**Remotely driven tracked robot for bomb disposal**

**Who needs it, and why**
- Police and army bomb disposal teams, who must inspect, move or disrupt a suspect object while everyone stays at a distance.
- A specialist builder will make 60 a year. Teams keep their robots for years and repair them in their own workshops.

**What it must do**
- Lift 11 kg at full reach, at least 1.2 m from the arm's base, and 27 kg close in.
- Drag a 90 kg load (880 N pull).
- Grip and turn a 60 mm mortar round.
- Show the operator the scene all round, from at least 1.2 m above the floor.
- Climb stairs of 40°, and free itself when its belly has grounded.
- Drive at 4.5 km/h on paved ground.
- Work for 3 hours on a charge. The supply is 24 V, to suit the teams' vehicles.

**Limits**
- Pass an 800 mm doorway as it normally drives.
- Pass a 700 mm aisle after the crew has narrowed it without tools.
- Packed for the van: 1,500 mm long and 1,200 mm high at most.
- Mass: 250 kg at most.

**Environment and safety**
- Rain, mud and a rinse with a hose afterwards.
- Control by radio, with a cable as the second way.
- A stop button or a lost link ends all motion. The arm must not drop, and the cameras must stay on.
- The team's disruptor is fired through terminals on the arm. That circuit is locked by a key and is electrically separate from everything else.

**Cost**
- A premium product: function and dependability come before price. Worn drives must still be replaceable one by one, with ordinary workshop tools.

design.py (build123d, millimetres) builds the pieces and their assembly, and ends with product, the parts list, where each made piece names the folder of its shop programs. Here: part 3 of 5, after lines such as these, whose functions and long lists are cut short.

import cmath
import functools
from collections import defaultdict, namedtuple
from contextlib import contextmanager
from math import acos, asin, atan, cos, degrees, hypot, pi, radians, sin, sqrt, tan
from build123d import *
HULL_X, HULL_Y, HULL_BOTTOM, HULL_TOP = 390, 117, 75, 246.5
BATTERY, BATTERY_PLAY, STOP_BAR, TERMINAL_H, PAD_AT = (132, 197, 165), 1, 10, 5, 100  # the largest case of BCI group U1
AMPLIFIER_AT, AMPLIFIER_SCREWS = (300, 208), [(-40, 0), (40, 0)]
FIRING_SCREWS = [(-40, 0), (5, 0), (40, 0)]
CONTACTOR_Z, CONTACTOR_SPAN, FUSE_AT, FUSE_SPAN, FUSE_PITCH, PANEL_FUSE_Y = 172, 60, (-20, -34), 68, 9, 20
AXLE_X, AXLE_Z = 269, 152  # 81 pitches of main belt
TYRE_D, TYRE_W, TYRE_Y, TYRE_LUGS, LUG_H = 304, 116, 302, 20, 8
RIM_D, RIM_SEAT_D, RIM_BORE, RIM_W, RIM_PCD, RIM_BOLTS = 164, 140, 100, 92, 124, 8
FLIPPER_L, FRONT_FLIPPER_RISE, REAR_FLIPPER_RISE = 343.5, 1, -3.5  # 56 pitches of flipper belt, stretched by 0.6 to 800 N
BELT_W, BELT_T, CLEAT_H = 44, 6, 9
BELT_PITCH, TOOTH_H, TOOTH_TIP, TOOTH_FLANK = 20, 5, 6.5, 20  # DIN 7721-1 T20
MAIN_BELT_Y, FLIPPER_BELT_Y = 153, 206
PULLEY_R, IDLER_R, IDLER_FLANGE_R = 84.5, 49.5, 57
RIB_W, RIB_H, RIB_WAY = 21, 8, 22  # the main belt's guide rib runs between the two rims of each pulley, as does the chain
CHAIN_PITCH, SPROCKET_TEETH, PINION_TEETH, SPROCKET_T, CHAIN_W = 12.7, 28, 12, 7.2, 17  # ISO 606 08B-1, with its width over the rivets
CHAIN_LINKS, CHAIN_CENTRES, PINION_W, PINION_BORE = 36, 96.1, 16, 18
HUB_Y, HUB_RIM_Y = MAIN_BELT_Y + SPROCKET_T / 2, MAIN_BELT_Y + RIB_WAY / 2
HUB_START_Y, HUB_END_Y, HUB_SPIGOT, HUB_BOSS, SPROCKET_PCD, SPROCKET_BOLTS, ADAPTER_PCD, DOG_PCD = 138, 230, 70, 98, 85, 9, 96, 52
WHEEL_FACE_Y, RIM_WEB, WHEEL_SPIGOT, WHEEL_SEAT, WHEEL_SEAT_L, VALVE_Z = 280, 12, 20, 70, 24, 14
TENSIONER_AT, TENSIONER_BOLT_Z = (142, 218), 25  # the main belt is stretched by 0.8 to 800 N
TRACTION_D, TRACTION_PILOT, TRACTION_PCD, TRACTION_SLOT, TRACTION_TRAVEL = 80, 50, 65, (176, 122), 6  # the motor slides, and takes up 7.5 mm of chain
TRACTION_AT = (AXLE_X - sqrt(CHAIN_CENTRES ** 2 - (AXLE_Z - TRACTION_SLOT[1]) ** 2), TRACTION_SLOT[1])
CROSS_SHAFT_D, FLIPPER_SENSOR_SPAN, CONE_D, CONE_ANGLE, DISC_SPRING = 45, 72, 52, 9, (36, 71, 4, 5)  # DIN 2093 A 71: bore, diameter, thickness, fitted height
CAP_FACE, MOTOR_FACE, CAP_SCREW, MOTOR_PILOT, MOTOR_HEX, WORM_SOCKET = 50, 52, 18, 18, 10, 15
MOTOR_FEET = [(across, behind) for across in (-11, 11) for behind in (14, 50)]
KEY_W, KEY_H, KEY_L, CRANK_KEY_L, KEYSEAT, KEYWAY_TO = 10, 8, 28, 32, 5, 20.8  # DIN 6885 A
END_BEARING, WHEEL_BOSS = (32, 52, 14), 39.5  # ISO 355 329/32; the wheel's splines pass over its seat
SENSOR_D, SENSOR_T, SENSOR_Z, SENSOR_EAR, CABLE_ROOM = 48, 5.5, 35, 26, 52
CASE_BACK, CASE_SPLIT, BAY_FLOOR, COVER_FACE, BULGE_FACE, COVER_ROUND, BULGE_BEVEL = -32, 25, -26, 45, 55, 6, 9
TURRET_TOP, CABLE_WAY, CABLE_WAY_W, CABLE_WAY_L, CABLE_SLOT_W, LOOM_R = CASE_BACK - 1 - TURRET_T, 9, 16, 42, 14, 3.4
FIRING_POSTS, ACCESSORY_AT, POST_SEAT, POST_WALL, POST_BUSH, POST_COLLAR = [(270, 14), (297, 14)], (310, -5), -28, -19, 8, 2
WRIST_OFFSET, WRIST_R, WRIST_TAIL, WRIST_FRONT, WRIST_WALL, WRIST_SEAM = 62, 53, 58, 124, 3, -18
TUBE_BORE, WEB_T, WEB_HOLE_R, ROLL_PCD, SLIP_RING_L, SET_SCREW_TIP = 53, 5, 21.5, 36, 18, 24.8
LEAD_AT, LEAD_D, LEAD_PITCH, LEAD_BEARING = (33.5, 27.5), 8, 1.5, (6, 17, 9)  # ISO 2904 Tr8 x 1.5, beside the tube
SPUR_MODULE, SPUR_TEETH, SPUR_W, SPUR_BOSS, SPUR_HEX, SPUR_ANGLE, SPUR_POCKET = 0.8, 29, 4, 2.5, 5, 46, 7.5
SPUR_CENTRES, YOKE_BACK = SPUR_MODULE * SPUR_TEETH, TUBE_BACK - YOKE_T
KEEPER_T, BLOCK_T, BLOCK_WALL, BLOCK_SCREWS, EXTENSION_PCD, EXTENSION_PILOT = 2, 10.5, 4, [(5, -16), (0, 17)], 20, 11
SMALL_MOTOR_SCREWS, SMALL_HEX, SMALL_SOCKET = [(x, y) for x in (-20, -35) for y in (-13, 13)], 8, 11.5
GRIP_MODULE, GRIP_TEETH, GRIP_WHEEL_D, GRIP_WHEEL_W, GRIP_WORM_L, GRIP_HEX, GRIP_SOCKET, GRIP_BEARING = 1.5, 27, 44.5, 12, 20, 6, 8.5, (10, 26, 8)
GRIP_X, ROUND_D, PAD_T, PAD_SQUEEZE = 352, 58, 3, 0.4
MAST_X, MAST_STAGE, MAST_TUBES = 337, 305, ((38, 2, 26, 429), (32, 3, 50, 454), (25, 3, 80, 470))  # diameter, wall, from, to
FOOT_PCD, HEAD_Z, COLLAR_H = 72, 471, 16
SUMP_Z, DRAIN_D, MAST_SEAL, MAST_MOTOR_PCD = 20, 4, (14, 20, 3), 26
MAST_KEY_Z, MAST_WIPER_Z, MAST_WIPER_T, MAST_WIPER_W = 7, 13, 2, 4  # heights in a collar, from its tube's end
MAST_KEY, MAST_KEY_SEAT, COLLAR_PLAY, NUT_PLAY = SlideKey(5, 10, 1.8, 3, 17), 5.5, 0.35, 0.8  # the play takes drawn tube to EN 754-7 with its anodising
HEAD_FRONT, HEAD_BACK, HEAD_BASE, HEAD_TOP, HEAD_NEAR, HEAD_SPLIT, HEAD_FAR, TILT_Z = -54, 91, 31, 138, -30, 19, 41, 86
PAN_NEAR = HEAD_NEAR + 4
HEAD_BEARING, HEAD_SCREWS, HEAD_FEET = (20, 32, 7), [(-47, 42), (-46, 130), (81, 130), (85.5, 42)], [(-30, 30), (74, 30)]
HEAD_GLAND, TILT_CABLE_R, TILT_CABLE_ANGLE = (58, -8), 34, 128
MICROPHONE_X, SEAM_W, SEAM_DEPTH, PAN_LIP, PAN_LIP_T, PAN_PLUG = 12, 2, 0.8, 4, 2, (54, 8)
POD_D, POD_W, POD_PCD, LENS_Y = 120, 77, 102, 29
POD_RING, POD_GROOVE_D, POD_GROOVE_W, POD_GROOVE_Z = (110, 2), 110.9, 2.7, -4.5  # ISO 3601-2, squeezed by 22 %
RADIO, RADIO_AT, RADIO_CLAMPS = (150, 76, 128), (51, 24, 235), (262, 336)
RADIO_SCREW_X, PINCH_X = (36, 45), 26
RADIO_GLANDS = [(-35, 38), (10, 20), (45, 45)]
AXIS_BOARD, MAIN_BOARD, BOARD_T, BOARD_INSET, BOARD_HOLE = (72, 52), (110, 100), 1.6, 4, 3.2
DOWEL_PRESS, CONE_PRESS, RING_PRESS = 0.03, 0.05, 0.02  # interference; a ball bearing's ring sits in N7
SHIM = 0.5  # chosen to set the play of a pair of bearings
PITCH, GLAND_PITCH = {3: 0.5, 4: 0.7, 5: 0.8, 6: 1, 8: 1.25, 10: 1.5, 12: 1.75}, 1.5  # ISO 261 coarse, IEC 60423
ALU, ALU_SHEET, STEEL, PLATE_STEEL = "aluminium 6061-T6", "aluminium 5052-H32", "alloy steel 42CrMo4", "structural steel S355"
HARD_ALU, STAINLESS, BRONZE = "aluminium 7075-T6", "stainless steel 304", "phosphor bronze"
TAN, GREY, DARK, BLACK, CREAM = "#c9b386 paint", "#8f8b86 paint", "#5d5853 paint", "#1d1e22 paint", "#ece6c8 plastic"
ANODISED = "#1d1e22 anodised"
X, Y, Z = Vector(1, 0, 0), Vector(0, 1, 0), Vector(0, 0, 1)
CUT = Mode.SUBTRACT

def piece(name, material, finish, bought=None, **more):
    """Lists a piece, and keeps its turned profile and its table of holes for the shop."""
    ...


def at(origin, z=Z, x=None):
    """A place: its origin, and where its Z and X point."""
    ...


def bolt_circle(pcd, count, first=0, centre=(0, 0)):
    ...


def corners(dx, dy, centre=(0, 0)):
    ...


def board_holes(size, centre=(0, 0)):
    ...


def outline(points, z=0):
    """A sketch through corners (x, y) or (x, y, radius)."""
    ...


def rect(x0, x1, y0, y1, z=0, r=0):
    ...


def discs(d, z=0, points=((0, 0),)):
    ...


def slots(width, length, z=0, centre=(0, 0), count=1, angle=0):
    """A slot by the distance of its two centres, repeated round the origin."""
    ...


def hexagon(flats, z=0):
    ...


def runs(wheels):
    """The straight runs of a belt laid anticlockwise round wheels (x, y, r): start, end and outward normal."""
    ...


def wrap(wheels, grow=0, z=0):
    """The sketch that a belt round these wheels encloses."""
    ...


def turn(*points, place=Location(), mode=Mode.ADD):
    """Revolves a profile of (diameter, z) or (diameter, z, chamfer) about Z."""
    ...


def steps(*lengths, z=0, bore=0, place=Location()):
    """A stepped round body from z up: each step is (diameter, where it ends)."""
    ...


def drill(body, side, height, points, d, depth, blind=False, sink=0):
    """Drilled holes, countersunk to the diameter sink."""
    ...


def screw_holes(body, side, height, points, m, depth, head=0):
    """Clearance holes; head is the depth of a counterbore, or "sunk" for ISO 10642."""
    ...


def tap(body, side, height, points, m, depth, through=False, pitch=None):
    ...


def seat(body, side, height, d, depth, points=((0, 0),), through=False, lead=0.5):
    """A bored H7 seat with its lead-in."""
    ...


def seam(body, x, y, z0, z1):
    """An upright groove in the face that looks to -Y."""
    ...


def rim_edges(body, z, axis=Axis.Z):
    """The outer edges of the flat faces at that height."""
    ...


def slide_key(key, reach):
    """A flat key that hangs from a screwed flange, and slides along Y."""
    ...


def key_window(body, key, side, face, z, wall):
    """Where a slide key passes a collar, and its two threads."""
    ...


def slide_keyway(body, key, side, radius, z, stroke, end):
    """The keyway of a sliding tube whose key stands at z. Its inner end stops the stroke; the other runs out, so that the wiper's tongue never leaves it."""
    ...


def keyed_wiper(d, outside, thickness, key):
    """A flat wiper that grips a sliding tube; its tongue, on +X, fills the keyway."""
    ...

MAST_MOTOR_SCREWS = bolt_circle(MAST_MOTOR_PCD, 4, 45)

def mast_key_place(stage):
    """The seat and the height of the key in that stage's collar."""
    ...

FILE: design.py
def mast_tube(stage):
    d, wall, z0, z1 = MAST_TUBES[stage]
    with BuildPart() as tube:
        steps((d, z1), z=z0, bore=d - 2 * wall)
        if stage:
            slide_keyway(tube, MAST_KEY, "+X", d / 2, mast_key_place(stage - 1)[1], MAST_STAGE, z1)
    return tube.part


@piece("Outer mast tube", ALU, ANODISED)
def make_outer_mast_tube():
    return mast_tube(0)


@piece("Middle mast tube", ALU, ANODISED)
def make_middle_mast_tube():
    return mast_tube(1)


@piece("Inner mast tube", ALU, ANODISED)
def make_inner_mast_tube():
    return mast_tube(2)


def mast_wiper_groove(stage):
    """The diameter, floor and roof of the wiper's groove in that stage's collar."""
    floor = MAST_TUBES[stage][3] + MAST_WIPER_Z
    return MAST_TUBES[stage + 1][0] + 2 * MAST_WIPER_W, floor, floor + MAST_WIPER_T


def mast_collar(stage, skirt, below):
    """A collar on top of a tube, which guides the next. skirt is its profile under the tube's end, and a set screw lies that far below it."""
    (d, _, _, top), bore, outside = MAST_TUBES[stage], MAST_TUBES[stage + 1][0] + COLLAR_PLAY, skirt[-1][0]
    (face, z), (groove, floor, roof), lip = mast_key_place(stage), mast_wiper_groove(stage), MAST_TUBES[stage + 1][0] + MAST_WIPER_W
    with BuildPart() as collar:
        turn((d + 0.1, top + skirt[0][1], 0.5), *[(p[0], top + p[1], *p[2:]) for p in skirt], (outside, top + COLLAR_H, 1), (lip, top + COLLAR_H), (lip, roof), (groove, roof), (groove, floor),
             (bore, floor, 0.3), (bore, top, 0.5), (d + 0.1, top))
        extrude(rect(face, outside, -outside, outside, top + 0.5), COLLAR_H, mode=CUT)
        key_window(collar, MAST_KEY, "+X", face, z, MAST_KEY_SEAT)
        tap(collar, "+Y", outside / 2, [(0, top - below)], 5, (outside - d) / 2 + 1, through=True)
    return collar.part


@piece("Mast collar", STAINLESS, "stainless steel")
def make_mast_collar():
    return mast_collar(0, [(44, -19), (50, -13)], 9)


@piece("Stage collar", STAINLESS, "stainless steel")
def make_stage_collar():
    return mast_collar(1, [(48, -8.5, 1)], 4)


def mast_wiper(stage):
    return keyed_wiper(MAST_TUBES[stage + 1][0], mast_wiper_groove(stage)[0] + 0.2, MAST_WIPER_T, MAST_KEY)


@piece("Mast wiper", "rubber NBR", "black rubber")
def make_mast_wiper():
    return mast_wiper(0)


@piece("Stage wiper", "rubber NBR", "black rubber")
def make_stage_wiper():
    return mast_wiper(1)


@piece("Mast key", BRONZE, "bronze")
def make_mast_key():  # keeps a stage from turning, and ends its stroke
    return slide_key(MAST_KEY, MAST_KEY_SEAT)


def trunnion(end):
    """Profile of a seat for two 6804 bearings, with circlip groove and hexagon socket."""
    return [(20, 0), (20, 17), (19, 17), (19, 18.3), (20, 18.3), (20, end, 0.5), (SMALL_HEX, end), (SMALL_HEX, end - 13), (0, end - 14.5)]


@piece("Pan spigot", STAINLESS, "stainless steel")
def make_pan_spigot():
    with BuildPart() as spigot:
        turn((0, -22), (18.9, -22, 1), (18.9, -2), (24, -2), (24, 0), *trunnion(29.7))
        extrude(hexagon(SMALL_HEX, 29.7), -SMALL_SOCKET, mode=CUT)
    return spigot.part


def head_bearing_seats(body, side, face, through, points):
    """Two 6804 seats with a shoulder between them; face is the height of that side, and the height where the first bearing begins."""
    sign, other = (1, "-" + side[1]) if side[0] == "+" else (-1, "+" + side[1])
    seat(body, side, face[0], HEAD_BEARING[1], abs(face[0] - face[1]) + HEAD_BEARING[2], points)
    seat(body, side, face[1] - sign * HEAD_BEARING[2], 29, 3, points, through=True, lead=0)
    seat(body, other, through, HEAD_BEARING[1], abs(through - face[1]) - 10, points)


@piece("Pan base", ALU, TAN)
def make_pan_base():
    with BuildPart() as base:
        for lip, height in ((0, HEAD_BASE), (PAN_LIP, PAN_LIP_T)):
            extrude(rect(-42 - lip, HEAD_BACK - 3 + lip, PAN_NEAR - lip, HEAD_FAR + lip, r=8 + lip), height)
        seam(base, MICROPHONE_X, PAN_NEAR, PAN_LIP_T + 4, HEAD_BASE)
        tap(base, "-Y", PAN_NEAR, [PAN_PLUG], 5, 7.5)
        head_bearing_seats(base, "-Z", (0, 1), HEAD_BASE, [(0, 0)])
        tap(base, "+Z", HEAD_BASE, [(-x, y) for x, y in SMALL_MOTOR_SCREWS], 4, 11)
        screw_holes(base, "-Z", 0, HEAD_FEET, 6, HEAD_BASE, head=13)
        tap(base, "-Z", 0, [HEAD_GLAND], 12, HEAD_BASE, through=True, pitch=GLAND_PITCH)
    return base.part


def head_outline(y):
    return outline([(HEAD_FRONT, HEAD_BASE, 7), (HEAD_BACK, HEAD_BASE, 7), (HEAD_BACK, HEAD_TOP, 12), (HEAD_FRONT, HEAD_TOP, 12)], Plane.XZ.offset(-y))


@piece("Head plate", ALU, TAN)
def make_head_plate():
    with BuildPart() as plate:
        extrude(head_outline(HEAD_FAR), HEAD_FAR - HEAD_SPLIT)
        with BuildSketch(Plane.XZ.offset(-HEAD_FAR)):  # the camera's cable swings here as it tilts
            with BuildLine(mode=Mode.PRIVATE):
                way = CenterArc((0, TILT_Z), TILT_CABLE_R, TILT_CABLE_ANGLE - 90, 180)
            SlotArc(way, 10)
        extrude(amount=HEAD_FAR - HEAD_SPLIT, mode=CUT)
        head_bearing_seats(plate, "+Y", (HEAD_FAR, HEAD_FAR), HEAD_SPLIT, [(0, TILT_Z)])
        tap(plate, "-Y", HEAD_SPLIT, [(-x, TILT_Z + z) for x, z in SMALL_MOTOR_SCREWS], 4, 11)
        screw_holes(plate, "+Y", HEAD_FAR, HEAD_SCREWS, 4, HEAD_FAR - HEAD_SPLIT, head=14)
        tap(plate, "-Z", HEAD_BASE, HEAD_FEET, 6, 15)
    return plate.part


@piece("Head housing", ALU, TAN)
def make_head_housing():
    with BuildPart() as housing:
        extrude(head_outline(HEAD_SPLIT), HEAD_SPLIT - HEAD_NEAR)
        fillet(rim_edges(housing, HEAD_NEAR, Axis.Y), 6)
        extrude(rect(-40, 80, 0, HEAD_TOP - 12, Plane.XZ.offset(-HEAD_SPLIT), 11), HEAD_SPLIT + 22, mode=CUT)
        tap(housing, "+Y", HEAD_SPLIT, HEAD_SCREWS, 4, 10)
        seam(housing, MICROPHONE_X, HEAD_NEAR, HEAD_BASE, HEAD_TOP)
        tap(housing, "-Y", HEAD_NEAR, [(MICROPHONE_X, TILT_Z)], 12, -22 - HEAD_NEAR, through=True)
        tap(housing, "+Z", HEAD_TOP, [(-3, -3)], 12, 12, through=True)
    return housing.part


ZOOM_SCREWS, TILT_CABLE = corners(25, 15), bolt_circle(2 * TILT_CABLE_R, 1, TILT_CABLE_ANGLE)[0]


@piece("Tilt hub", ALU, TAN)
def make_tilt_hub():
    rim, (low, high) = POD_D - 6.6, [POD_GROOVE_Z + s * POD_GROOVE_W / 2 for s in (-1, 1)]
    with BuildPart() as hub:
        turn((0, -7), (rim, -7, 0.3), (rim, low), (POD_GROOVE_D, low), (POD_GROOVE_D, high), (rim, high), (rim, -2, 0.3), (24, -2), (24, 0), *trunnion(21.7))
        screw_holes(hub, "+Z", -2, bolt_circle(POD_PCD, 3) + ZOOM_SCREWS, 3, 5, head="sunk")
        drill(hub, "+Z", -2, [TILT_CABLE], 8, 5, sink=9)
        extrude(hexagon(SMALL_HEX, 21.7), -SMALL_SOCKET, mode=CUT)
    return hub.part


@piece("Tilt seal", "foam", "black rubber")
def make_tilt_seal():  # greased, and squeezed by 33 %
    with BuildPart() as seal:
        extrude(discs(90), 3)
        extrude(discs(82), 3, mode=CUT)
    return seal.part


@piece("Camera pod", "PA12", TAN)
def make_camera_pod():  # a drum about the tilt axis, which looks along -X
    r = POD_D / 2
    with BuildPart() as pod:
        revolve(outline([(r - 2.5, 0), (r, 0), (r, POD_W, 28), (0, POD_W), (0, POD_W - 3), (r - 3, POD_W - 3, 25), (r - 3, 1)], Plane.XZ), Axis.Z)
        extrude(slots(10, 3, 5, (POD_PCD / 2 + 1.5, 0), 3), 10)
        extrude(discs(42, Plane.YZ.offset(-55), [(0, LENS_Y)]), 4)
        extrude(discs(22, Plane.YZ.offset(-34), [(-38, LENS_Y)]), 14)
        for d, y, floor in ((38, 0, -53), (33, 0, -45), (16.2, -38, -22), (8, -38, -18)):
            extrude(discs(d, Plane.YZ.offset(floor), [(y, LENS_Y)]), -40, mode=CUT)
        extrude(discs(4, 5, bolt_circle(POD_PCD, 3)), 7, mode=CUT)
    return pod.part


@piece("Radio clamp", ALU, ANODISED)
def make_radio_clamp():  # a screw across the slit draws it shut round the tube
    d, back = MAST_TUBES[0][0], RADIO_AT[1]
    with BuildPart() as clamp:
        extrude(outline([(-21, -21, 21), (21, -21, 15), (21, -2, 3.2), (31, -2, 1), (31, 5, 1), (8, 5, 3.4), (8, 12, 3.4), (51, 12, 2), (51, back), (-21, back)]), 12)
        seat(clamp, "+Z", 12, d + 0.1, 12, through=True)
        screw_holes(clamp, "+Y", back, [(x, 6) for x in RADIO_SCREW_X], 4, 12)
        screw_holes(clamp, "-Y", -2, [(PINCH_X, 6)], 4, 7)
        tap(clamp, "+Y", back, [(PINCH_X, 6)], 4, 12, through=True)
    return clamp.part


# ======================================================================== boards

def bare_board(size):
    with BuildPart() as board:
        extrude(rect(-size[0] / 2, size[0] / 2, -size[1] / 2, size[1] / 2), BOARD_T)
        extrude(discs(BOARD_HOLE, 0, board_holes(size)), BOARD_T, mode=CUT)
    return board.part


@piece("Axis board", "FR4", "green plastic")
def make_axis_board():  # two H-bridges, two sensor inputs and a bus node
    return bare_board(AXIS_BOARD)


@piece("Main board", "FR4", "green plastic")
def make_main_board():  # controller, converters, stop circuit with watchdog, brake and lamp outputs
    return bare_board(MAIN_BOARD)


# ======================================================================== standard parts

HEADS = {"ISO4762": {3: (5.5, 3, 2.5), 4: (7, 4, 3), 5: (8.5, 5, 4), 6: (10, 6, 5), 8: (13, 8, 6), 12: (18, 12, 10)},
         "ISO7380": {3: (5.7, 1.65, 2), 4: (7.6, 2.2, 2.5), 5: (9.5, 2.75, 3), 6: (10.5, 3.3, 4), 8: (14, 4.4, 5)},
         "ISO10642": {3: (6.72, 1.86, 2), 4: (8.96, 2.48, 2.5), 5: (11.2, 3.1, 3), 8: (17.92, 4.96, 5)},
         "ISO4026": {4: (4, 0, 2), 5: (5, 0, 2.5)}}  # diameter, height, socket
STANDARDS = {"Cap": "ISO4762", "Button": "ISO7380", "Countersunk": "ISO10642", "Set": "ISO4026"}


@functools.cache
def screw(kind, m, length):
    name, (d, h, socket) = f"{kind} screw M{m}x{length}", HEADS[STANDARDS[kind]][m]
    head = {"Cap": [(m, 0), (d, 0), (d, h, m / 10), (0, h)], "Button": [(m, 0), (d, 0), (d, 0.15 * h), (0.8 * d, 0.65 * h), (0.5 * d, h), (0, h)],
            "Countersunk": [(m, -h), (d, 0), (0, 0)], "Set": [(m, 0), (0, 0)]}[kind]

    @piece(name, "steel", "blackened steel" if kind == "Cap" and m < 5 else "stainless steel", f"{STANDARDS[kind]} M{m}x{length}")
    def make_screw():
        with BuildPart() as part:
            turn((0, -length), (m, -length, m / 10), *head)
            extrude(hexagon(socket, head[-1][1]), -0.4 * m, mode=CUT)
        return part.part
    return name


@functools.cache
def bolt(m, length):
    flats, height = {8: (13, 5.3), 10: (16, 6.4)}[m]

    @piece(f"Bolt M{m}x{length}", "steel", "stainless steel", f"ISO4017 M{m}x{length}")
    def make_bolt():
        with BuildPart() as part:
            turn((0, -length), (m, -length, m / 10), (m, 0), (0, 0))
            extrude(hexagon(flats), height)
        return part.part
    return make_bolt.title


@functools.cache
def ring(name, bought, bore, d, width, material="steel", finish="steel", grams=None):
    @piece(name, material, finish, bought, **({"grams": grams} if grams else {}))
    def make_ring():
        with BuildPart() as part:
            steps((d, width), bore=bore)
        return part.part
    return name


def bearing(name, kind, size):
    bore, d, width = size
    bought, middle = f"{kind}, {bore} x {d} x {width}", bore + 0.4 * (d - bore)
    return ring(f"{name} bearing outer", bought, middle + 0.1, d, width), ring(f"{name} bearing inner", bought, bore, middle, width)


END_ROLLERS, END_RACE = "taper roller bearing 329/32, {} x {} x {}".format(*END_BEARING), (48, 41)  # the cone's large end lies at the wheel


@piece("End bearing outer", "steel", "steel", END_ROLLERS)
def make_end_bearing_outer():
    _, d, width = END_BEARING
    with BuildPart() as cup:
        turn((END_RACE[0] + 0.1, 0), (d, 0), (d, width), (END_RACE[1] + 0.1, width))
    return cup.part


@piece("End bearing inner", "steel", "steel", END_ROLLERS)
def make_end_bearing_inner():
    bore, _, width = END_BEARING
    with BuildPart() as cone:
        turn((bore, 0), (END_RACE[0], 0), (END_RACE[1], width), (bore, width))
    return cone.part

def shaft_seal(name, size):
    bore, d, width = size
    return ring(name, f"shaft seal {bore} x {d} x {width} NBR", bore, d + 0.2, width, "rubber NBR", "black rubber")


def spacer(bore, d, width):
    return ring(f"Spacer {bore}x{d}x{width}", f"spacer sleeve {bore} x {d} x {width}", bore + 0.1, d, width)


def shim(bore, d, width=SHIM):
    return ring(f"Shim {bore}x{d}", f"shim ring DIN 988 {bore} x {d} x {width}", bore + 0.1, d - 0.1, width)


CIRCLIPS = {20: (1.2, 19, 2.6, 4, 4, 3.6, 2), 32: (1.5, 30.3, 3.6, 5.2, 5, 4.8, 2.5), 40: (1.75, 37.5, 4.4, 6, 5, 5.6, 2.5)}  # DIN 471


@functools.cache
def circlip(shaft):
    t, groove, back, lug, wide, gap, hole = CIRCLIPS[shaft]
    r, across = groove / 2, (gap + wide) / 2

    @piece(f"Circlip {shaft}", "spring steel", "blackened steel", f"shaft circlip DIN 471 {shaft} x {t}, groove {groove} x {t + 0.1:g}", flexible=True)
    def make_circlip():
        with BuildPart() as clip:
            with BuildSketch() as flat:
                add(discs(groove + 1.6 * back, 0, [(0, 0.2 * back)]))
                with Locations((-across, -0.6 * r), (across, -0.6 * r)):
                    Rectangle(wide, r + lug, align=(Align.CENTER, Align.MAX))
                Circle(r + lug, mode=Mode.INTERSECT)
                Circle(r, mode=CUT)
                Rectangle(gap, r + 2 * lug, align=(Align.CENTER, Align.MAX), mode=CUT)
                fillet(flat.vertices(), 0.15 * back)
                add(discs(hole, 0, [(x, -sqrt((r + lug - hole) ** 2 - across ** 2)) for x in (-across, across)]), mode=CUT)
            extrude(amount=t)
        return clip.part
    return make_circlip.title


def dowel(d, length):
    return ring(f"Dowel {d}x{length}", f"ISO2338 {d}x{length}", 0, d, length)


def threads(m, points, z0, z1, male=False, pitch=None):
    return [{"male": male, "d": m, "pitch": pitch or PITCH[m], "from": [x, y, z0], "to": [x, y, z1]} for x, y in points]


def stud(m, length, pitch=None):
    return threads(m, [(0, 0)], 0, -length, True, pitch)


@functools.cache
def key(length):
    @piece(f"Key {length}", "steel", "steel", f"parallel key DIN6885 A {KEY_W} x {KEY_H} x {length}, steel C45")
    def make_key():
        with BuildPart() as part:
            extrude(slots(KEY_W, length - KEY_W), KEY_H)
        return part.part
    return make_key.title


@piece("Disc spring", "spring steel", "blackened steel", "disc spring DIN 2093 A 71, 71 x 36 x 4, free height 5.6")
def make_disc_spring():  # as fitted, it presses with 10.8 kN
    bore, d, t, height = DISC_SPRING
    with BuildPart() as disc:
        turn((bore, 0), (d, height - t), (d, height), (bore, t))
    return disc.part


@piece("Pin clip", "spring steel", "stainless steel", "DIN6799 6", flexible=True)
def make_pin_clip():
    with BuildPart() as clip:
        steps((12, 0.7), bore=6)
        extrude(rect(0, 7, -2.63, 2.63), 0.7, mode=CUT)
    return clip.part


@piece("Pod ring", "rubber NBR", "black rubber", "ORING {}x{}".format(*POD_RING))
def make_pod_ring():
    with BuildPart() as seal:
        Torus(sum(POD_RING) / 2, POD_RING[1] / 2)
    return seal.part


@piece("Pod insert", "brass", "brass", "INSERT M3x6")
def make_pod_insert():
    with BuildPart() as insert:
        steps((4, 0), z=-6, bore=3)
    return insert.part


@piece("Panel nut", "brass", "nickel", "panel nut M16 x 1.5", threads=threads(16, [(0, 0)], 0, 4, pitch=GLAND_PITCH))
def make_panel_nut():
    with BuildPart() as nut:
        extrude(hexagon(20), 4)
        Hole(8)
    return nut.part


@piece("Tow nut", "steel", "zinc steel", "ISO4032 M10")
def make_tow_nut():
    with BuildPart() as nut:
        extrude(hexagon(16), 8.4)
        Hole(5)
    return nut.part


@piece("Lock nut", "steel", "stainless steel", "ISO10511 M4")
def make_lock_nut():
    with BuildPart() as nut:
        extrude(hexagon(7), 3.2)
        extrude(discs(6.6), 5)
        Hole(2)
    return nut.part


@piece("Vent", "PA6", "black plastic", "membrane vent plug M12 x 1.5", grams=4, threads=stud(12, 10, GLAND_PITCH))
def make_vent():
    with BuildPart() as vent:
        steps((12, 0), (15, 6), z=-10)
        extrude(hexagon(16), 3)
    return vent.part


@piece("Tyre valve", "brass", "blackened steel", "Schrader tank valve M8, sealed in its thread, with cap", grams=10, threads=stud(8, 11))
def make_tyre_valve():
    with BuildPart() as valve:
        steps((8, 0), (7.6, 10), (9.4, 20), z=-11)
        extrude(hexagon(11), 5)
    return valve.part


@piece("Tow eye", "steel", "stainless steel", "eye bolt DIN 580 M10", threads=stud(10, 17))
def make_tow_eye():
    with BuildPart() as eye:
        steps((10, 0), (25, 8), z=-17)
        with Locations((0, 0, 23)):
            Torus(17.5, 5, rotation=(0, 90, 0))
    return eye.part


# ======================================================================== bought drives

GEARHEADS = {"Shoulder": (52, 200, 150, 40, 30), "Elbow": (52, 200, 113, 53, 22), "Wrist": (42, 150, 100, 70, 15), "Flipper": (52, 200, 150, 40, 30), "Torso": (40, 90, 43, 70, 10)}  # mm, W, ratio, rpm, N m
WORM_EFFICIENCY, WORM_PEAK = 0.44, 550  # polished steel on greased bronze, less bearings and seals; the bridges' current limit keeps a worm set under this torque
CLUTCH_SLIP = 465  # N m, as set on the bench
GEARMOTOR = "gear motor {} mm, 24 V {} W, {} to 1, {} rpm, {} N m, with spring brake"
ANGLE_GEARMOTOR = "right-angle planetary " + GEARMOTOR.format(*GEARHEADS["Flipper"])
TORSO_GEARMOTOR = "right-angle " + GEARMOTOR.format(*GEARHEADS["Torso"])
ROLL_GEARMOTOR = "flat brushless planetary gear motor 52 mm, 24 V 40 W, 150 to 1, 8 rpm, 25 N m, with spring brake, encoder and RS-485 driver"
ROLL_LENGTHS = (78, 26, 14, 10)  # three-stage gearhead of 30 N m, flat motor of 0.25 N m, brake of 0.3 N m, encoder and driver
EXTENSION_GEARMOTOR = "coreless planetary gear motor 26 mm, 24 V 40 W, 12 to 1, 800 rpm, 0.35 N m, with multi-turn absolute encoder"
GRIP_GEARMOTOR = "planetary gear motor 32 mm, 24 V 25 W, 45 rpm, 4 N m, with multi-turn absolute encoder"
MAST_GEARMOTOR = "planetary gear motor 36 mm, 24 V 25 W, 375 rpm, 0.5 N m, with multi-turn absolute encoder"
SMALL_GEARMOTOR = "worm gear motor 24 V 25 W, 24 rpm, 3.5 N m, 58 x 36, with multi-turn absolute encoder"
TRACTION_GEARMOTOR = "brushless planetary gear motor 80 mm, 24 V 900 W, 16 to 1, 205 rpm, 39 N m, 4 kN radial, with spring brake and encoder"
ANGLE_SCREWS, ANGLE_GRIP = corners(CAP_SCREW, CAP_SCREW), {"Flipper": 40, "Torso": 60}  # a right-angle head is screwed on through its corners


def motor_face(shaft, m, points):
    extrude(discs(shaft + 0.06, -12), 20, mode=CUT)
    extrude(discs(m, 0, points), -8, mode=CUT)


def motor_shaft(d, shoulder, flats, end):
    with BuildPart() as shaft:
        steps((d, shoulder), z=-11.9)
        extrude(hexagon(flats - 0.06), end)
    return shaft.part


def arm_motor(axis):
    """Lists the gearmotor of a pitch axis; its gearhead has a tapped foot toward +Y."""
    bought, d, foot = "foot-mounted planetary " + GEARMOTOR.format(*GEARHEADS[axis]), GEARHEADS[axis][0], -BAY_FLOOR
    feet = [{"male": False, "d": 5, "pitch": PITCH[5], "from": [x, foot, -z], "to": [x, foot - 8, -z]} for x, z in MOTOR_FEET]

    @piece(f"{axis} motor", "steel", "aluminium", bought, grams={42: 1300, 52: 1650}[d], threads=feet)
    def make_arm_motor():
        with BuildPart() as motor:
            turn((0, 2), (MOTOR_PILOT - 0.2, 2), (MOTOR_PILOT - 0.2, 0), (d - 10, 0), (d, -5), (d, -66), (d - 2, -66), (d - 2, -137), (36, -137), (36, -158, 2), (0, -158))
            extrude(rect(-16, 16, 0, foot, -6), -52)
            extrude(discs(12.06, -12), 20, mode=CUT)
            extrude(discs(5, Plane.XZ.offset(-foot), [(x, -z) for x, z in MOTOR_FEET]), 8, mode=CUT)
        return motor.part

    @piece(f"{axis} motor shaft", "steel", "steel", bought, grams=30)
    def make_arm_motor_shaft():
        return motor_shaft(12, 9.5, MOTOR_HEX, 23.5)
    return axis


def angle_head(body, axis, length):
    extrude(discs(MOTOR_PILOT - 0.05), 2)
    extrude(discs(12.06, -12), 20, mode=CUT)
    screw_holes(body, "-Z", -length, ANGLE_SCREWS, 5, length, head=length - ANGLE_GRIP[axis])


@piece("Flipper motor", "steel", "aluminium", ANGLE_GEARMOTOR, grams=2300)
def make_flipper_motor():
    with BuildPart() as motor:
        extrude(rect(-26, 26, -24, 24, r=2), -52)
        steps((51.8, 84), (50, 155), (36, 175), z=24, place=at((0, 0, -26), Y))
        angle_head(motor, "Flipper", 52)
    return motor.part


@piece("Flipper motor shaft", "steel", "steel", ANGLE_GEARMOTOR, grams=30)
def make_flipper_motor_shaft():
    return motor_shaft(12, 9.5, MOTOR_HEX, 23.5)


@piece("Torso motor", "steel", "aluminium", TORSO_GEARMOTOR, grams=1200)
def make_torso_motor():
    with BuildPart() as motor:
        extrude(rect(-24, 24, -24, 24, r=2), -67)
        steps((39, 92), (34, 104), z=24, place=at((0, 0, -47), X))
        angle_head(motor, "Torso", 67)
    return motor.part


@piece("Torso motor shaft", "steel", "steel", TORSO_GEARMOTOR, grams=30)
def make_torso_motor_shaft():
    return motor_shaft(12, 9.5, MOTOR_HEX, 23.5)


@piece("Roll motor", "steel", "aluminium", ROLL_GEARMOTOR, grams=1080, threads=threads(5, bolt_circle(ROLL_PCD, 4, 45), 0, -8))
def make_roll_motor():
    with BuildPart() as motor:
        steps((39, -sum(ROLL_LENGTHS[:2])), (50, -ROLL_LENGTHS[0]), (52, -4), (44, 0), (MOTOR_PILOT - 0.05, 2), z=-sum(ROLL_LENGTHS))
        motor_face(12, 5, bolt_circle(ROLL_PCD, 4, 45))
    return motor.part


@piece("Roll motor shaft", "steel", "steel", ROLL_GEARMOTOR, grams=30)
def make_roll_motor_shaft():
    return motor_shaft(12, 5.5, MOTOR_HEX, 20)


SLIP_RING = "through-bore slip ring, 6 ways of 5 A, bore 20"


@piece("Slip ring", "PA6", "black plastic", SLIP_RING, grams=45)
def make_slip_ring():  # its peg stands in the tube's web
    with BuildPart() as stator:
        steps((49.6, SLIP_RING_L), bore=34.1)
        extrude(discs(5.9, 0, [(0, WEB_HOLE_R)]), -4.5)
    return stator.part


@piece("Extension motor", "steel", "aluminium", EXTENSION_GEARMOTOR, grams=280, threads=threads(3, bolt_circle(EXTENSION_PCD, 2, 90), 0, -8))
def make_extension_motor():
    with BuildPart() as motor:
        steps((22, -87), (25.8, -30), (26, 0), (EXTENSION_PILOT - 0.05, 2), z=-100)
        motor_face(7, 3, bolt_circle(EXTENSION_PCD, 2, 90))
    return motor.part


SPUR_SEAT = SPUR_BOSS + SPUR_W - 0.3


def gear_seat(z):
    """A hexagon for an extension gear, tapped for the screw that holds it on."""
    extrude(hexagon(SPUR_HEX - 0.06, z), SPUR_SEAT)
    extrude(discs(3, z + SPUR_SEAT), -9, mode=CUT)


def gear_thread(z):
    return threads(3, [(0, 0)], z + SPUR_SEAT, z + SPUR_SEAT - 9)


@piece("Extension motor shaft", "steel", "steel", EXTENSION_GEARMOTOR, grams=6, threads=gear_thread(BLOCK_WALL))
def make_extension_motor_shaft():
    with BuildPart() as shaft:
        steps((7, BLOCK_WALL), z=-11.9)
        gear_seat(BLOCK_WALL)
    return shaft.part


LEAD_L = WRIST_FRONT - KEEPER_T - YOKE_BACK


@piece("Lead screw", STAINLESS, "stainless steel", f"trapezoidal lead screw Tr{LEAD_D} x {LEAD_PITCH}, with one end machined",
       threads=threads(LEAD_D, [(0, 0)], -LEAD_BEARING[2], -LEAD_L, True, LEAD_PITCH) + gear_thread(0))
def make_lead_screw():  # 3.8 degrees of lead, so it holds its load; 390 N ask 0.28 N m
    with BuildPart() as spindle:
        steps((LEAD_D, -LEAD_BEARING[2]), (LEAD_BEARING[0], 0), z=-LEAD_L)
        gear_seat(0)
    return spindle.part


@piece("Grip motor", "steel", "aluminium", GRIP_GEARMOTOR, grams=380, threads=threads(3, bolt_circle(19.2, 2, 90), 0, -8))
def make_grip_motor():
    with BuildPart() as motor:
        steps((28, -40), (32, 0), (11.95, 2), z=-82)
        motor_face(8, 3, bolt_circle(19.2, 2, 90))
    return motor.part


@piece("Grip motor shaft", "steel", "steel", GRIP_GEARMOTOR, grams=10)
def make_grip_motor_shaft():
    return motor_shaft(8, 7.5, GRIP_HEX, 16.5)


@piece("Mast motor", "steel", "aluminium", MAST_GEARMOTOR, grams=400, threads=threads(3, MAST_MOTOR_SCREWS, 0, -8))
def make_mast_motor():
    with BuildPart() as motor:
        steps((35, -28), (36, 0), (MOTOR_PILOT - 0.05, 2), z=-96)
        motor_face(8, 3, MAST_MOTOR_SCREWS)
    return motor.part


@piece("Mast motor shaft", "steel", "steel", MAST_GEARMOTOR, grams=12)
def make_mast_motor_shaft():
    return motor_shaft(8, 5, GRIP_HEX, 20)


@piece("Small motor", "zinc", "zinc alloy", SMALL_GEARMOTOR, grams=370)
def make_small_motor():
    with BuildPart() as motor:
        extrude(rect(-40, 18, -18, 18, r=4), -26)
        steps((26, 77), z=40, place=at((0, 0, -13.5), -X))
        extrude(discs(4.3, 0, SMALL_MOTOR_SCREWS), -26, mode=CUT)
        extrude(discs(10.06), -12, mode=CUT)
    return motor.part


@piece("Small motor shaft", "steel", "steel", SMALL_GEARMOTOR, grams=15)
def make_small_motor_shaft():
    return motor_shaft(10, 0, SMALL_HEX, 11)


CHAIN_LINE = MAIN_BELT_Y - HULL_Y
PINION_SEAT = (CHAIN_LINE - PINION_W / 2, CHAIN_LINE + PINION_W / 2)


@piece("Traction motor", "steel", DARK, TRACTION_GEARMOTOR, grams=6200, threads=threads(6, bolt_circle(TRACTION_PCD, 4), 0, -16))
def make_traction_motor():
    with BuildPart() as motor:
        steps((TRACTION_D - 6, -180), (TRACTION_D - 1, 0), (TRACTION_PILOT, 5), z=-215)
        extrude(discs(25.06, -20), 25, mode=CUT)
        extrude(discs(6, 0, bolt_circle(TRACTION_PCD, 4)), -16, mode=CUT)
    return motor.part


@piece("Traction motor shaft", "steel", "steel", TRACTION_GEARMOTOR, grams=150, threads=threads(6, [(0, 0)], PINION_SEAT[1] - 0.3, PINION_SEAT[1] - 16))
def make_traction_motor_shaft():
    with BuildPart() as shaft:
        steps((25, 8), (20, PINION_SEAT[0]), (PINION_BORE - 0.02, PINION_SEAT[1] - 0.3), z=-19.9)
        extrude(rect(-PINION_BORE / 2 - 2.5, 0, -3, 3, PINION_SEAT[0] + 1), 14)  # its key, DIN 6885 6 x 6, which is turned away from the pulley as that slides on
        extrude(discs(6, PINION_SEAT[1]), -16, mode=CUT)
    return shaft.part


def chain_radius(teeth):
    return CHAIN_PITCH / 2 / sin(pi / teeth)


def sprocket_disc(teeth, z):
    extrude(discs(2 * chain_radius(teeth) + 5, z), -SPROCKET_T)
    gap = outline([(chain_radius(teeth) - 10.2, 0, 4.3), (chain_radius(teeth) + 3, -6.15), (chain_radius(teeth) + 3, 6.15)], z)
    extrude([Rot(0, 0, 360 * k / teeth) * gap.face() for k in range(teeth)], SPROCKET_T, dir=-Z, mode=CUT)


@piece("Motor sprocket", "steel", "#6b4a36 paint", f"sprocket 08B-1, {PINION_TEETH} teeth, bore {PINION_BORE}, keyway 6")
def make_motor_sprocket():
    with BuildPart() as sprocket:
        sprocket_disc(PINION_TEETH, CHAIN_LINE + SPROCKET_T / 2)
        steps((33, PINION_SEAT[1]), z=PINION_SEAT[0])
        extrude(discs(PINION_BORE), PINION_SEAT[1], mode=CUT)
        extrude(rect(-PINION_BORE / 2 - 2.8, 0, -3, 3), PINION_SEAT[1], mode=CUT)
    return sprocket.part


@piece("Hub sprocket", "steel", "blackened steel", f"plate sprocket 08B-1, {SPROCKET_TEETH} teeth, bore {HUB_SPIGOT}, nine holes")
def make_hub_sprocket():
    with BuildPart() as sprocket:
        sprocket_disc(SPROCKET_TEETH, HUB_Y)
        extrude(discs(HUB_SPIGOT, HUB_Y), -SPROCKET_T, mode=CUT)
        screw_holes(sprocket, "+Z", HUB_Y, bolt_circle(SPROCKET_PCD, SPROCKET_BOLTS), 6, SPROCKET_T)
    return sprocket.part


@piece("Chain", "steel", "blackened steel", f"roller chain 08B-1, simplex, {CHAIN_LINKS} pitches, riveted endless", grams=320)
def make_chain():
    wheels = [(*TRACTION_AT, chain_radius(PINION_TEETH)), (AXLE_X, AXLE_Z, chain_radius(SPROCKET_TEETH))]
    with BuildPart() as chain:
        extrude(wrap(wheels, 5.9), CHAIN_W / 2, both=True)
        extrude(wrap(wheels, -5.9), CHAIN_W / 2, both=True, mode=CUT)
        extrude(wrap(wheels, 2.55), 3.87, both=True, mode=CUT)
    return chain.part


def track_belt(wheels, rib=False):
    """A toothed urethane belt with a cleat over every second tooth; the teeth that lie in the pulleys are left out."""
    lines, teeth, cleats, ahead = runs(wheels), [], [], 0
    for (start, end, normal), (x, y, r), following in zip(lines, wheels[1:] + wheels[:1], lines[1:] + lines[:1]):
        length, along, bend = abs(end - start), normal * 1j, (r + BELT_T) * (cmath.phase(following[2] / normal) % (2 * pi))
        teeth += [(start + s * along, normal) for s in range(34, int(length) - 32, BELT_PITCH)]
        while ahead < length + bend - (BELT_PITCH if following is lines[0] else 0):
            turned = normal * cmath.exp(1j * (ahead - length) / (r + BELT_T))
            cleats.append((start + ahead * along, normal) if ahead < length else (complex(x, y) + r * turned, turned))
            ahead += 2 * BELT_PITCH
        ahead -= length + bend
    foot = TOOTH_TIP / 2 + (TOOTH_H + 1) * tan(radians(TOOTH_FLANK))
    tooth = outline([(1, -foot), (1, foot), (-TOOTH_H, TOOTH_TIP / 2), (-TOOTH_H, -TOOTH_TIP / 2)])
    cleat = outline([(BELT_T - 2, -8), (BELT_T + CLEAT_H, -3), (BELT_T + CLEAT_H, 3), (BELT_T - 2, 8)])
    with BuildPart() as belt:
        with BuildSketch():
            add(wrap(wheels, BELT_T))
            add(wrap(wheels, 0.05), mode=CUT)
            for shape, places in ((tooth, teeth), (cleat, cleats)):
                with Locations(*[Location((p.real, p.imag), degrees(cmath.phase(n))) for p, n in places]):
                    add(shape)
        extrude(amount=BELT_W / 2, both=True)
        if rib:
            with BuildSketch():
                add(wrap(wheels, 2))
                add(wrap(wheels, -RIB_H), mode=CUT)
            extrude(amount=RIB_W / 2, both=True)
    return belt.part


@piece("Main belt", "TPU", CREAM, "corded urethane timing belt with cleats, guide rib and pinned joint, T20, 44 wide, 1620 long")
def make_main_belt():
    return track_belt([(-AXLE_X, AXLE_Z, PULLEY_R), (AXLE_X, AXLE_Z, PULLEY_R), (*TENSIONER_AT, IDLER_R)], rib=True)


@piece("Flipper belt", "TPU", CREAM, "endless corded urethane timing belt with cleats, T20, 44 wide, 1120 long")
def make_flipper_belt():
    return track_belt([(0, 0, PULLEY_R), (FLIPPER_L, 0, IDLER_R)])


@piece("Tyre", "rubber NR", "#2c2d31 rubber", "pneumatic lugged tyre 12 x 4.5, 4 ply, tubeless, 150 kg", grams=2500)
def make_tyre():
    r, bead, half, toe = TYRE_D / 2, RIM_W / 2, TYRE_W / 2, RIM_SEAT_D / 2 - 1.5

    def carcass(crown, side, shoulder):
        wall = [(toe, bead), (RIM_D / 2 + 0.5, bead), (RIM_D / 2 + 10, side, 18), (crown, side, shoulder)]
        return outline([(p[0], -p[1], *p[2:]) for p in wall] + wall[::-1], Plane.XZ)
    with BuildPart() as tyre:
        revolve(carcass(r - LUG_H, half, 32), Axis.Z)
        shoulder = outline([(r - 12, 20), (r, 20), (r - 1, half + 1, 26), (r - 32, half + 1), (r - 32, half - 12)], Plane.XZ).face()
        crown = rect(r - 12, r, -14, 14, Plane.XZ).face()
        pitch = 360 / TYRE_LUGS
        lugs = [Solid.revolve(shoulder, 0.55 * pitch, Axis.Z), Rot(0, 0, pitch / 2) * Solid.revolve(crown, 0.55 * pitch, Axis.Z)]
        lugs.append(Rot(0, 0, 0.55 * pitch) * Rot(180, 0, 0) * lugs[0])
        add([Rot(0, 0, (k + 0.2) * pitch) * lug for k in range(TYRE_LUGS) for lug in lugs])
        revolve(outline([(toe, 9 - bead), (r - LUG_H - 7, 9 - bead, 20), (r - LUG_H - 7, bead - 9, 20), (toe, bead - 9)], Plane.XZ), Axis.Z, mode=CUT)
    return tyre.part


@piece("Wheel pin", STAINLESS, "stainless steel", "spring ball detent pin 6 x 20 with folding ring")
def make_wheel_pin():
    r = WHEEL_SPIGOT / 2
    with BuildPart() as pin:
        turn((0, -r - 6), (6, -r - 6, 0.9), (6, r), (8, r), (8, r + 8, 0.8), (0, r + 8), place=at((0, 0, 0), X))
        with Locations((-r - 1.2, 0, 2.3)):
            Sphere(1.25)
        with Locations((r + 4.5, 0, 10)):
            Torus(10, 0.8, rotation=(0, -90, 0))
    return pin.part


SPINDLE_SET = "stainless telescopic lead screw set Tr8 x 2 in Tr16 x 2, two stages of 305, with bronze nuts"
MAST_BORES, GLIDE_RING = [d - 2 * wall for d, wall, _, _ in MAST_TUBES], (2.5, 4)  # the ring's depth and width


def nut_rim(stage, z):
    """The outside of a mast nut, from z up: it runs free in its tube, and has a groove for the glide ring."""
    d, groove = MAST_BORES[stage] - NUT_PLAY, MAST_BORES[stage] - 2 * GLIDE_RING[0]
    return [(d, z), (d, z + 3), (groove, z + 3), (groove, z + 3 + GLIDE_RING[1]), (d, z + 3 + GLIDE_RING[1]), (d, z + 10)]


@piece("Mast screw", STAINLESS, "stainless steel", SPINDLE_SET)
def make_mast_screw():
    with BuildPart() as spindle:
        steps((MAST_SEAL[0], 39.9), (8, 400), z=5)
        extrude(hexagon(GRIP_HEX - 0.06 - DOWEL_PRESS), 21, mode=CUT)
    return spindle.part


@piece("Lower mast nut", "bronze", "bronze", SPINDLE_SET)
def make_lower_mast_nut():
    with BuildPart() as nut:
        turn((8.1, 40), *nut_rim(0, 40), (25.9, 50), (25.9, 69.9), (16.1, 69.9), (16.1, 63), (20.2, 63), (20.2, 58), (8.1, 58))
    return nut.part


@piece("Hollow mast screw", STAINLESS, "stainless steel", SPINDLE_SET)
def make_hollow_mast_screw():
    with BuildPart() as spindle:
        steps((20, 62.9), (16, 440), z=58.1, bore=8.1)
    return spindle.part


@piece("Upper mast nut", "bronze", "bronze", SPINDLE_SET)
def make_upper_mast_nut():
    with BuildPart() as nut:
        turn((16.1, 70), *nut_rim(1, 70), (18.9, 80), (18.9, 100), (16.1, 100))
    return nut.part


# ======================================================================== bought electrics

TERMINALS = [(40, -78), (40, 78)]


@piece("Battery", "ABS", "black plastic", "lithium iron phosphate battery 12.8 V 35 Ah, group U1, for two in series, 150 A peak, 45 A charge, with M6 insert terminals and pull-up carrying handle", grams=5000,
       threads=threads(6, TERMINALS, BATTERY[2] + TERMINAL_H, BATTERY[2] - 6))
def make_battery():
    width, length, top = BATTERY
    with BuildPart() as battery:
        extrude(rect(-width / 2, width / 2, -length / 2, length / 2, r=5), top)
        extrude(rect(-45, 15, -48, 48, top, 8), -16, mode=CUT)  # room for the fingers under the handle
        extrude(outline([(-68, top), (-52, top + 9, 8), (52, top + 9, 8), (68, top), (60, top), (51, top + 5, 6), (-51, top + 5, 6), (-60, top)], Plane.YZ), 10, both=True)
        extrude(discs(16, top, TERMINALS), TERMINAL_H)
        extrude(discs(6, top - 6, TERMINALS), TERMINAL_H + 6, mode=CUT)
    return battery.part


@piece("Traction amplifier", "aluminium", "blackened steel", "brushless motor driver module 24 V, 50 A, 90 A peak, RS-485", grams=380, threads=threads(5, AMPLIFIER_SCREWS, 0, 8))
def make_traction_amplifier():
    with BuildPart() as amplifier:
        extrude(rect(-50, 50, -28, 28, r=3), 26)
        extrude(discs(5, 0, AMPLIFIER_SCREWS), 8, mode=CUT)
    return amplifier.part


@piece("Contactor", "steel", "black plastic", "contactor 24 V coil, 150 A, with a diode across it for braking current", grams=430, threads=threads(5, bolt_circle(CONTACTOR_SPAN, 2), 0, 8))
def make_contactor():
    with BuildPart() as contactor:
        extrude(slots(18, CONTACTOR_SPAN), 8)
        steps((40, 56))
        extrude(discs(5, 0, bolt_circle(CONTACTOR_SPAN, 2)), 8, mode=CUT)
    return contactor.part


@piece("Main fuse", "PA6", "black plastic", "strip fuse 125 A in a covered holder for an M6 battery terminal", grams=60)
def make_main_fuse():
    with BuildPart() as fuse:
        extrude(slots(16, 20, 0, (-10, 0)), 3)
        extrude(rect(-56, -10, -10, 10, r=3), 14)
        screw_holes(fuse, "+Z", 3, [(0, 0)], 6, 3)
    return fuse.part


@piece("Fuse block", "PA6", "black plastic", "fuse block 100 A with return bar, six low-profile blade fuses of 5 to 25 A", grams=90)
def make_fuse_block():  # one way for each axis board
    with BuildPart() as block:
        extrude(slots(10, FUSE_SPAN), 4)
        extrude(rect(-29, 29, -20, 20, r=3), 16)
        for way in range(6):
            extrude(rect(FUSE_PITCH * (way - 2.5) - 2, FUSE_PITCH * (way - 2.5) + 2, -5.5, 5.5, 16), 4)
        screw_holes(block, "+Z", 4, bolt_circle(FUSE_SPAN, 2), 3, 4)
    return block.part


@piece("Stop button", "PA6", "#7a1f2b plastic", "sealed one-piece emergency stop button 22 mm, IP67, 2 NC", grams=70, threads=stud(22, 14, 1))
def make_stop_button():
    with BuildPart() as button:
        turn((0, -42), (20, -42), (20, -14), (22, -14), (22, 0), (30, 0), (30, 12), (20, 12), (20, 20), (40, 20), (40, 34, 5), (0, 34))
    return button.part


@piece("Isolator", "PA6", "black plastic", "battery isolator switch 22 mm, 24 V 150 A", grams=120, threads=stud(22, 14, 1))
def make_isolator():
    with BuildPart() as switch:
        steps((20, -14), (22, 0), (34, 14), z=-42)
        extrude(slots(8, 30, 14), 16)
    return switch.part


@piece("Switch nut", "brass", "nickel", "panel nut M22 x 1", threads=threads(22, [(0, 0)], 0, 4, pitch=1))
def make_switch_nut():
    with BuildPart() as nut:
        extrude(hexagon(27), 4)
        Hole(11)
    return nut.part


PANEL_STUD = stud(16, 14, GLAND_PITCH)


def panel_unit(*head):
    """A sealed unit that stands on an M16 stud."""
    with BuildPart() as unit:
        turn((head[-1][0], -14), (16, -14), (16, 0), *head)
    return unit.part


@piece("Drive camera", "aluminium", DARK, "sealed wide-angle camera 12 V 2 W", grams=110, threads=PANEL_STUD)
def make_drive_camera():
    return panel_unit((40, 0), (40, 32, 2), (30, 32), (26, 27), (0, 27))


@piece("Drive lamp", "aluminium", "chrome", "sealed LED lamp 12 V 3 W", grams=60, threads=PANEL_STUD)
def make_drive_lamp():
    return panel_unit((30, 0), (36, 18), (30, 18), (26, 15), (0, 15))


@piece("Hull socket", "aluminium", "nickel", "sealed circular connector M16, 8 pins, with plug", grams=45, threads=PANEL_STUD)
def make_hull_socket():
    return panel_unit((22, 0), (22, 18), (17, 18), (14, 38), (0, 38))


@piece("Panel fuse", "PA6", "black plastic", "sealed panel fuse holder M16 with fuse 5 x 20, 8 A slow", grams=15, threads=PANEL_STUD)
def make_panel_fuse():
    return panel_unit((21, 0), (21, 3), (17, 3), (17, 18, 1), (0, 18))


@piece("Deck gland", "PA6", "black plastic", "cable gland M16 x 1.5", grams=12, threads=PANEL_STUD)
def make_deck_gland():
    return panel_unit((22, 0), (22, 4), (20, 4), (20, 16, 3), (7, 16))


@piece("Whip aerial", "steel", "#3a3634 paint", "centre-loaded whip aerial, 445 long, M16 foot", grams=140, threads=PANEL_STUD)
def make_whip_aerial():
    return panel_unit((36, 0), (36, 22, 5), (12, 22), (8, 40), (2.5, 40), (2.5, 135), (12, 142), (12, 184), (2.5, 188), (2.5, 445), (0, 445))


@piece("Head aerial", "ABS", "black plastic", "video aerial 2.4 GHz, 132 long, M12 stud", grams=45, threads=stud(12, 10))
def make_head_aerial():
    with BuildPart() as aerial:
        turn((0, -10), (12, -10), (12, 0), (17, 0), (16, 132, 2), (0, 132))
    return aerial.part


@piece("Aerial mount", "aluminium", "#b5aea3 paint", "sprung aerial mount M12", grams=120, threads=stud(12, 12) + threads(12, [(0, 0)], 73, 61))
def make_aerial_mount():
    with BuildPart() as mount:
        turn((0, -12), (12, -12), (12, 0), (42, 0), (42, 14, 2), (36, 14), (36, 42, 4), (22, 42), (22, 73), (12, 73), (12, 61), (0, 61))
    return mount.part


@piece("Microphone", "aluminium", "chrome", "sealed microphone, M12 stud", grams=30, threads=stud(12, 10))
def make_microphone():
    with BuildPart() as microphone:
        turn((0, -10), (12, -10), (12, 0), (28, 0), (28, 4), (24, 4), (24, 20, 2), (14, 20), (14, 18), (0, 18))
    return microphone.part


@piece("Head gland", "PA6", "black plastic", "cable gland M12 x 1.5", grams=8, threads=stud(12, 9, GLAND_PITCH))
def make_head_gland():
    with BuildPart() as gland:
        steps((12, 0), (17, 4), (15, 18), z=-9, bore=7)
    return gland.part


@piece("Loudspeaker", "aluminium", "#aaa69f paint", "sealed loudspeaker 8 ohm 5 W with amplifier", grams=260, threads=threads(4, bolt_circle(20, 2, 90), 0, 8))
def make_loudspeaker():
    with BuildPart() as speaker:
        extrude(rect(-21, 21, -18, 18, r=4), 88)
        for z in range(20, 76, 9):
            extrude(rect(19, 22, -11, 11, z), 3, mode=CUT)
        extrude(discs(4, 0, bolt_circle(20, 2, 90)), 8, mode=CUT)
    return speaker.part


FIRING_SET = "disruptor firing unit 24 V with arming key switch, isolated output and connector block"


@piece("Firing unit", "aluminium", "#b3261c paint", FIRING_SET, grams=420, threads=threads(4, FIRING_SCREWS[:2], 0, 8))
def make_firing_unit():
    with BuildPart() as unit:
        extrude(rect(-84, 17, -27, 27, r=5), 40)
        fillet(rim_edges(unit, 40), 3)
        extrude(discs(13, Plane.YZ.offset(-84), [(0, 22)]), -12)  # output plug
        extrude(discs(19, Plane.XZ.offset(-27), [(-30, 20)]), -6)  # arming key switch
        extrude(discs(4, 0, FIRING_SCREWS[:2]), 8, mode=CUT)
    return unit.part


@piece("Firing connector", "PA6", "black plastic", FIRING_SET, grams=130, threads=threads(4, FIRING_SCREWS[2:], 0, 8))
def make_firing_connector():
    with BuildPart() as block:
        extrude(rect(17, 94, -23, 23, r=3), 35)
        extrude(discs(4, 0, FIRING_SCREWS[2:]), 8, mode=CUT)
    return block.part


POST_STUD = 21


def binding_post():
    with BuildPart() as post:
        turn((0, -POST_STUD), (4, -POST_STUD), (4, 0), (14, 0), (14, 4), (12, 4), (12, 28, 2), (0, 28))
    return post.part


@piece("Red post", "brass", "#a8324a plastic", "binding post 16 A, red, M4", grams=15, threads=stud(4, POST_STUD))
def make_red_post():
    return binding_post()


@piece("Black post", "brass", "black plastic", "binding post 16 A, black, M4", grams=15, threads=stud(4, POST_STUD))
def make_black_post():
    return binding_post()


@piece("Post bush", "PA6", "black plastic", "insulating shoulder bush for M4, 8 x 8.5, collar 16")
def make_post_bush():
    with BuildPart() as bush:
        steps((POST_BUSH, 0), (16, POST_COLLAR), z=POST_SEAT - POST_WALL + 0.5, bore=4.2)
    return bush.part


@piece("Accessory socket", "PA6", "black plastic", "two-pole accessory socket 12 V 1 A in an insulating body, M8", grams=15, threads=stud(8, 11))
def make_accessory_socket():
    with BuildPart() as socket:
        turn((0, -11), (8, -11), (8, 0), (16, 0), (16, 6), (17, 6), (17, 16, 2), (0, 16))
    return socket.part


RADIO_SCREWS = [(x - RADIO_AT[0], z + 6 - RADIO_AT[2]) for x in RADIO_SCREW_X for z in RADIO_CLAMPS]


@piece("Radio", "aluminium", "#9a9684 paint", "data, video and audio radio transceiver 12 V 15 W in a finned case", grams=1700,
       threads=[{"male": False, "d": 4, "pitch": PITCH[4], "from": [x, 0, z], "to": [x, 10, z]} for x, z in RADIO_SCREWS])
def make_radio():
    half, depth, height = RADIO[0] / 2, RADIO[1], RADIO[2]
    with BuildPart() as radio:
        extrude(rect(5 - half, half - 5, 5, depth - 5, r=8), height)
        extrude(rect(-half, half, 0, depth, height - 18, 10), 14)
        extrude(rect(-62, 0, 0, 6), height - 18)
        for x in (14, 34, 54):
            extrude(rect(x - 2.5, x + 2.5, 0, depth), height - 18)
        for y in (20, 38, 56):
            extrude(rect(-half, half, y - 2.5, y + 2.5), height - 18)
        extrude(discs(14, height, RADIO_GLANDS), 18)
        extrude(discs(4, Plane.XZ, RADIO_SCREWS), -10, mode=CUT)
    return radio.part


@piece("Zoom camera", "aluminium", "black plastic", "zoom camera block 26x, 12 V 4 W", grams=250, threads=threads(3, ZOOM_SCREWS, 0, 6))
def make_zoom_camera():
    with BuildPart() as camera:
        extrude(rect(-40, 38, -24, 24, r=3), 48)
        extrude(discs(30, Plane.YZ.offset(-40), [(0, LENS_Y - 5)]), -9)
        extrude(discs(3, 0, ZOOM_SCREWS), 6, mode=CUT)
    return camera.part


ANGLE_SENSOR, FLIPPER_SENSOR = "hollow-shaft potentiometer 10 k, bore 24", "hollow-shaft potentiometer 10 k, bore 45"


@piece("Angle sensor", "PA6", "black plastic", ANGLE_SENSOR, grams=14)
def make_angle_sensor():  # rides on its hub; the ear lies in the cover's cable way and keeps it from turning
    with BuildPart() as sensor:
        steps((SENSOR_D - 0.3, SENSOR_T), bore=30.1)
        extrude(discs(CABLE_SLOT_W - 0.1, 0, [(SENSOR_EAR, 0)]), SENSOR_T)
    return sensor.part


@piece("Flipper sensor", "PA6", "black plastic", FLIPPER_SENSOR, grams=25)
def make_flipper_sensor():
    with BuildPart() as sensor:
        extrude(slots(10, FLIPPER_SENSOR_SPAN), 3)
        steps((64, 8))
        extrude(discs(CROSS_SHAFT_D + 6.1), 8, mode=CUT)
        screw_holes(sensor, "+Z", 3, bolt_circle(FLIPPER_SENSOR_SPAN, 2), 3, 3)
    return sensor.part


PRACTICE_ROUND = "inert practice round, 60 mm"


@piece("Practice round", "steel", "#55625f paint", PRACTICE_ROUND, grams=1200, prop=True)
def make_practice_round():
    with BuildPart() as shell:
        revolve(outline([(0, -98), (14, -98), (ROUND_D / 2, -22, 80), (ROUND_D / 2, 26, 50), (19, 62), (0, 62)], Plane.XZ), Axis.Z)
    return shell.part


@piece("Round nose", "aluminium", "white paint", PRACTICE_ROUND, grams=120, prop=True)
def make_round_nose():
    with BuildPart() as nose:
        turn((0, 62), (36, 62), (20, 118, 3), (0, 118))
    return nose.part


@piece("Round tail", "aluminium", "white paint", PRACTICE_ROUND, grams=180, prop=True)
def make_round_tail():
    with BuildPart() as tail:
        steps((28, -98), z=-205)
        for k in range(4):
            extrude(outline([(-34, -205), (34, -205), (34, -168), (12, -145), (-12, -145), (-34, -168)], Plane.XZ.rotated((0, 0, 45 * k))), 1, both=True)
        extrude(discs(22, -205), 20, mode=CUT)
    return tail.part


# ======================================================================== assembly

# Screws go in with thread locker, which also seals those that pass a wall; covers, caps, tow eyes, torso base and mast foot lie on non-setting flange sealant,
# and panel units on their own O-rings; none of these is drawn
PLACES, BODIES, JOINS, JOINTS, COUPLES, LOOPS, DRIVES, BENCH = defaultdict(list), {"frame": []}, [], [], [], [], [], [[]]
TRAVEL = 600
UNSTOWED = 60  # the shoulder lifts the arm this far before the forearm can swing back over the mast
FLIP = Rot(180, 0, 0)


def spot(frame, *p):
    return (frame * Pos(*p)).position if p else frame.position


def toward(frame, way):
    return spot(frame, *way) - frame.position


def copy(name, place, body, held=None, join="press"):
    PLACES[name].append(place)
    label = f"{name}-{len(PLACES[name])}"
    BODIES.setdefault(body, []).append(label)
    if held:
        JOINS.append([label, held, join])
    return label


def step(labels, frame=Location(), way=Z, first=None, **more):
    """A step of the order. The copies come from that way of the frame; first is a last short move into their place."""
    moves = {"path": [toward(frame, first), toward(frame, way) * TRAVEL]} if first else {"from": toward(frame, way), "travel": TRAVEL}
    BENCH[-1].append({"put": list(labels), **(moves if BENCH[-1] and "in_place" not in more else {}), **more})


def fit(name, place, body, held=None, join="press", way=Z, first=None, **more):
    label = copy(name, place, body, held, join)
    step([label], place, way, first, **more)
    return label


def fit_all(name, frame, places, body, held=None, join="press", way=Z, first=None):
    labels = [copy(name, frame * p, body, held, join) for p in places]
    step(labels, frame * places[0], way, first)
    return labels

def fit_unit(names, place, bodies, held=(None, None), way=Z, first=None, turned=0, join="press"):
    """The fixed and the turning part of a bearing, motor or sensor."""
    labels = [copy(n, p, b, h, join) for n, p, b, h in zip(names, (place, place * Rot(0, 0, turned)), bodies, held)]
    step(labels, place, way, first)
    return labels


@contextmanager
def group(name, frame=Location(), way=Z, first=None):
    BENCH.append([])
    yield
    built = BENCH.pop()
    BENCH[-1].append({"group": name, "steps": built})
    step(["@" + name], frame, way, first)


def joint(name, parent, child, frame, axis=Z, span=None, kind="hinge", **more):
    JOINTS.append({"name": name, "type": kind, "on": parent, "moves": child, "at": spot(frame), "axis": toward(frame, axis), **({"range": list(span)} if span else {}), **more})


def couple(follows, leads, between, **how):
    COUPLES.append({"follows": follows, "drive": leads, "between": list(between), **how})


def drive(name, motor, rated, peak, speed):
    # Extension, grip, mast, pan and tilt have no brake but a worm or lead screw that locks itself
    DRIVES.append({"joint": name, "by": motor, "rated": rated, "peak": peak, "speed": speed, "brake": True})
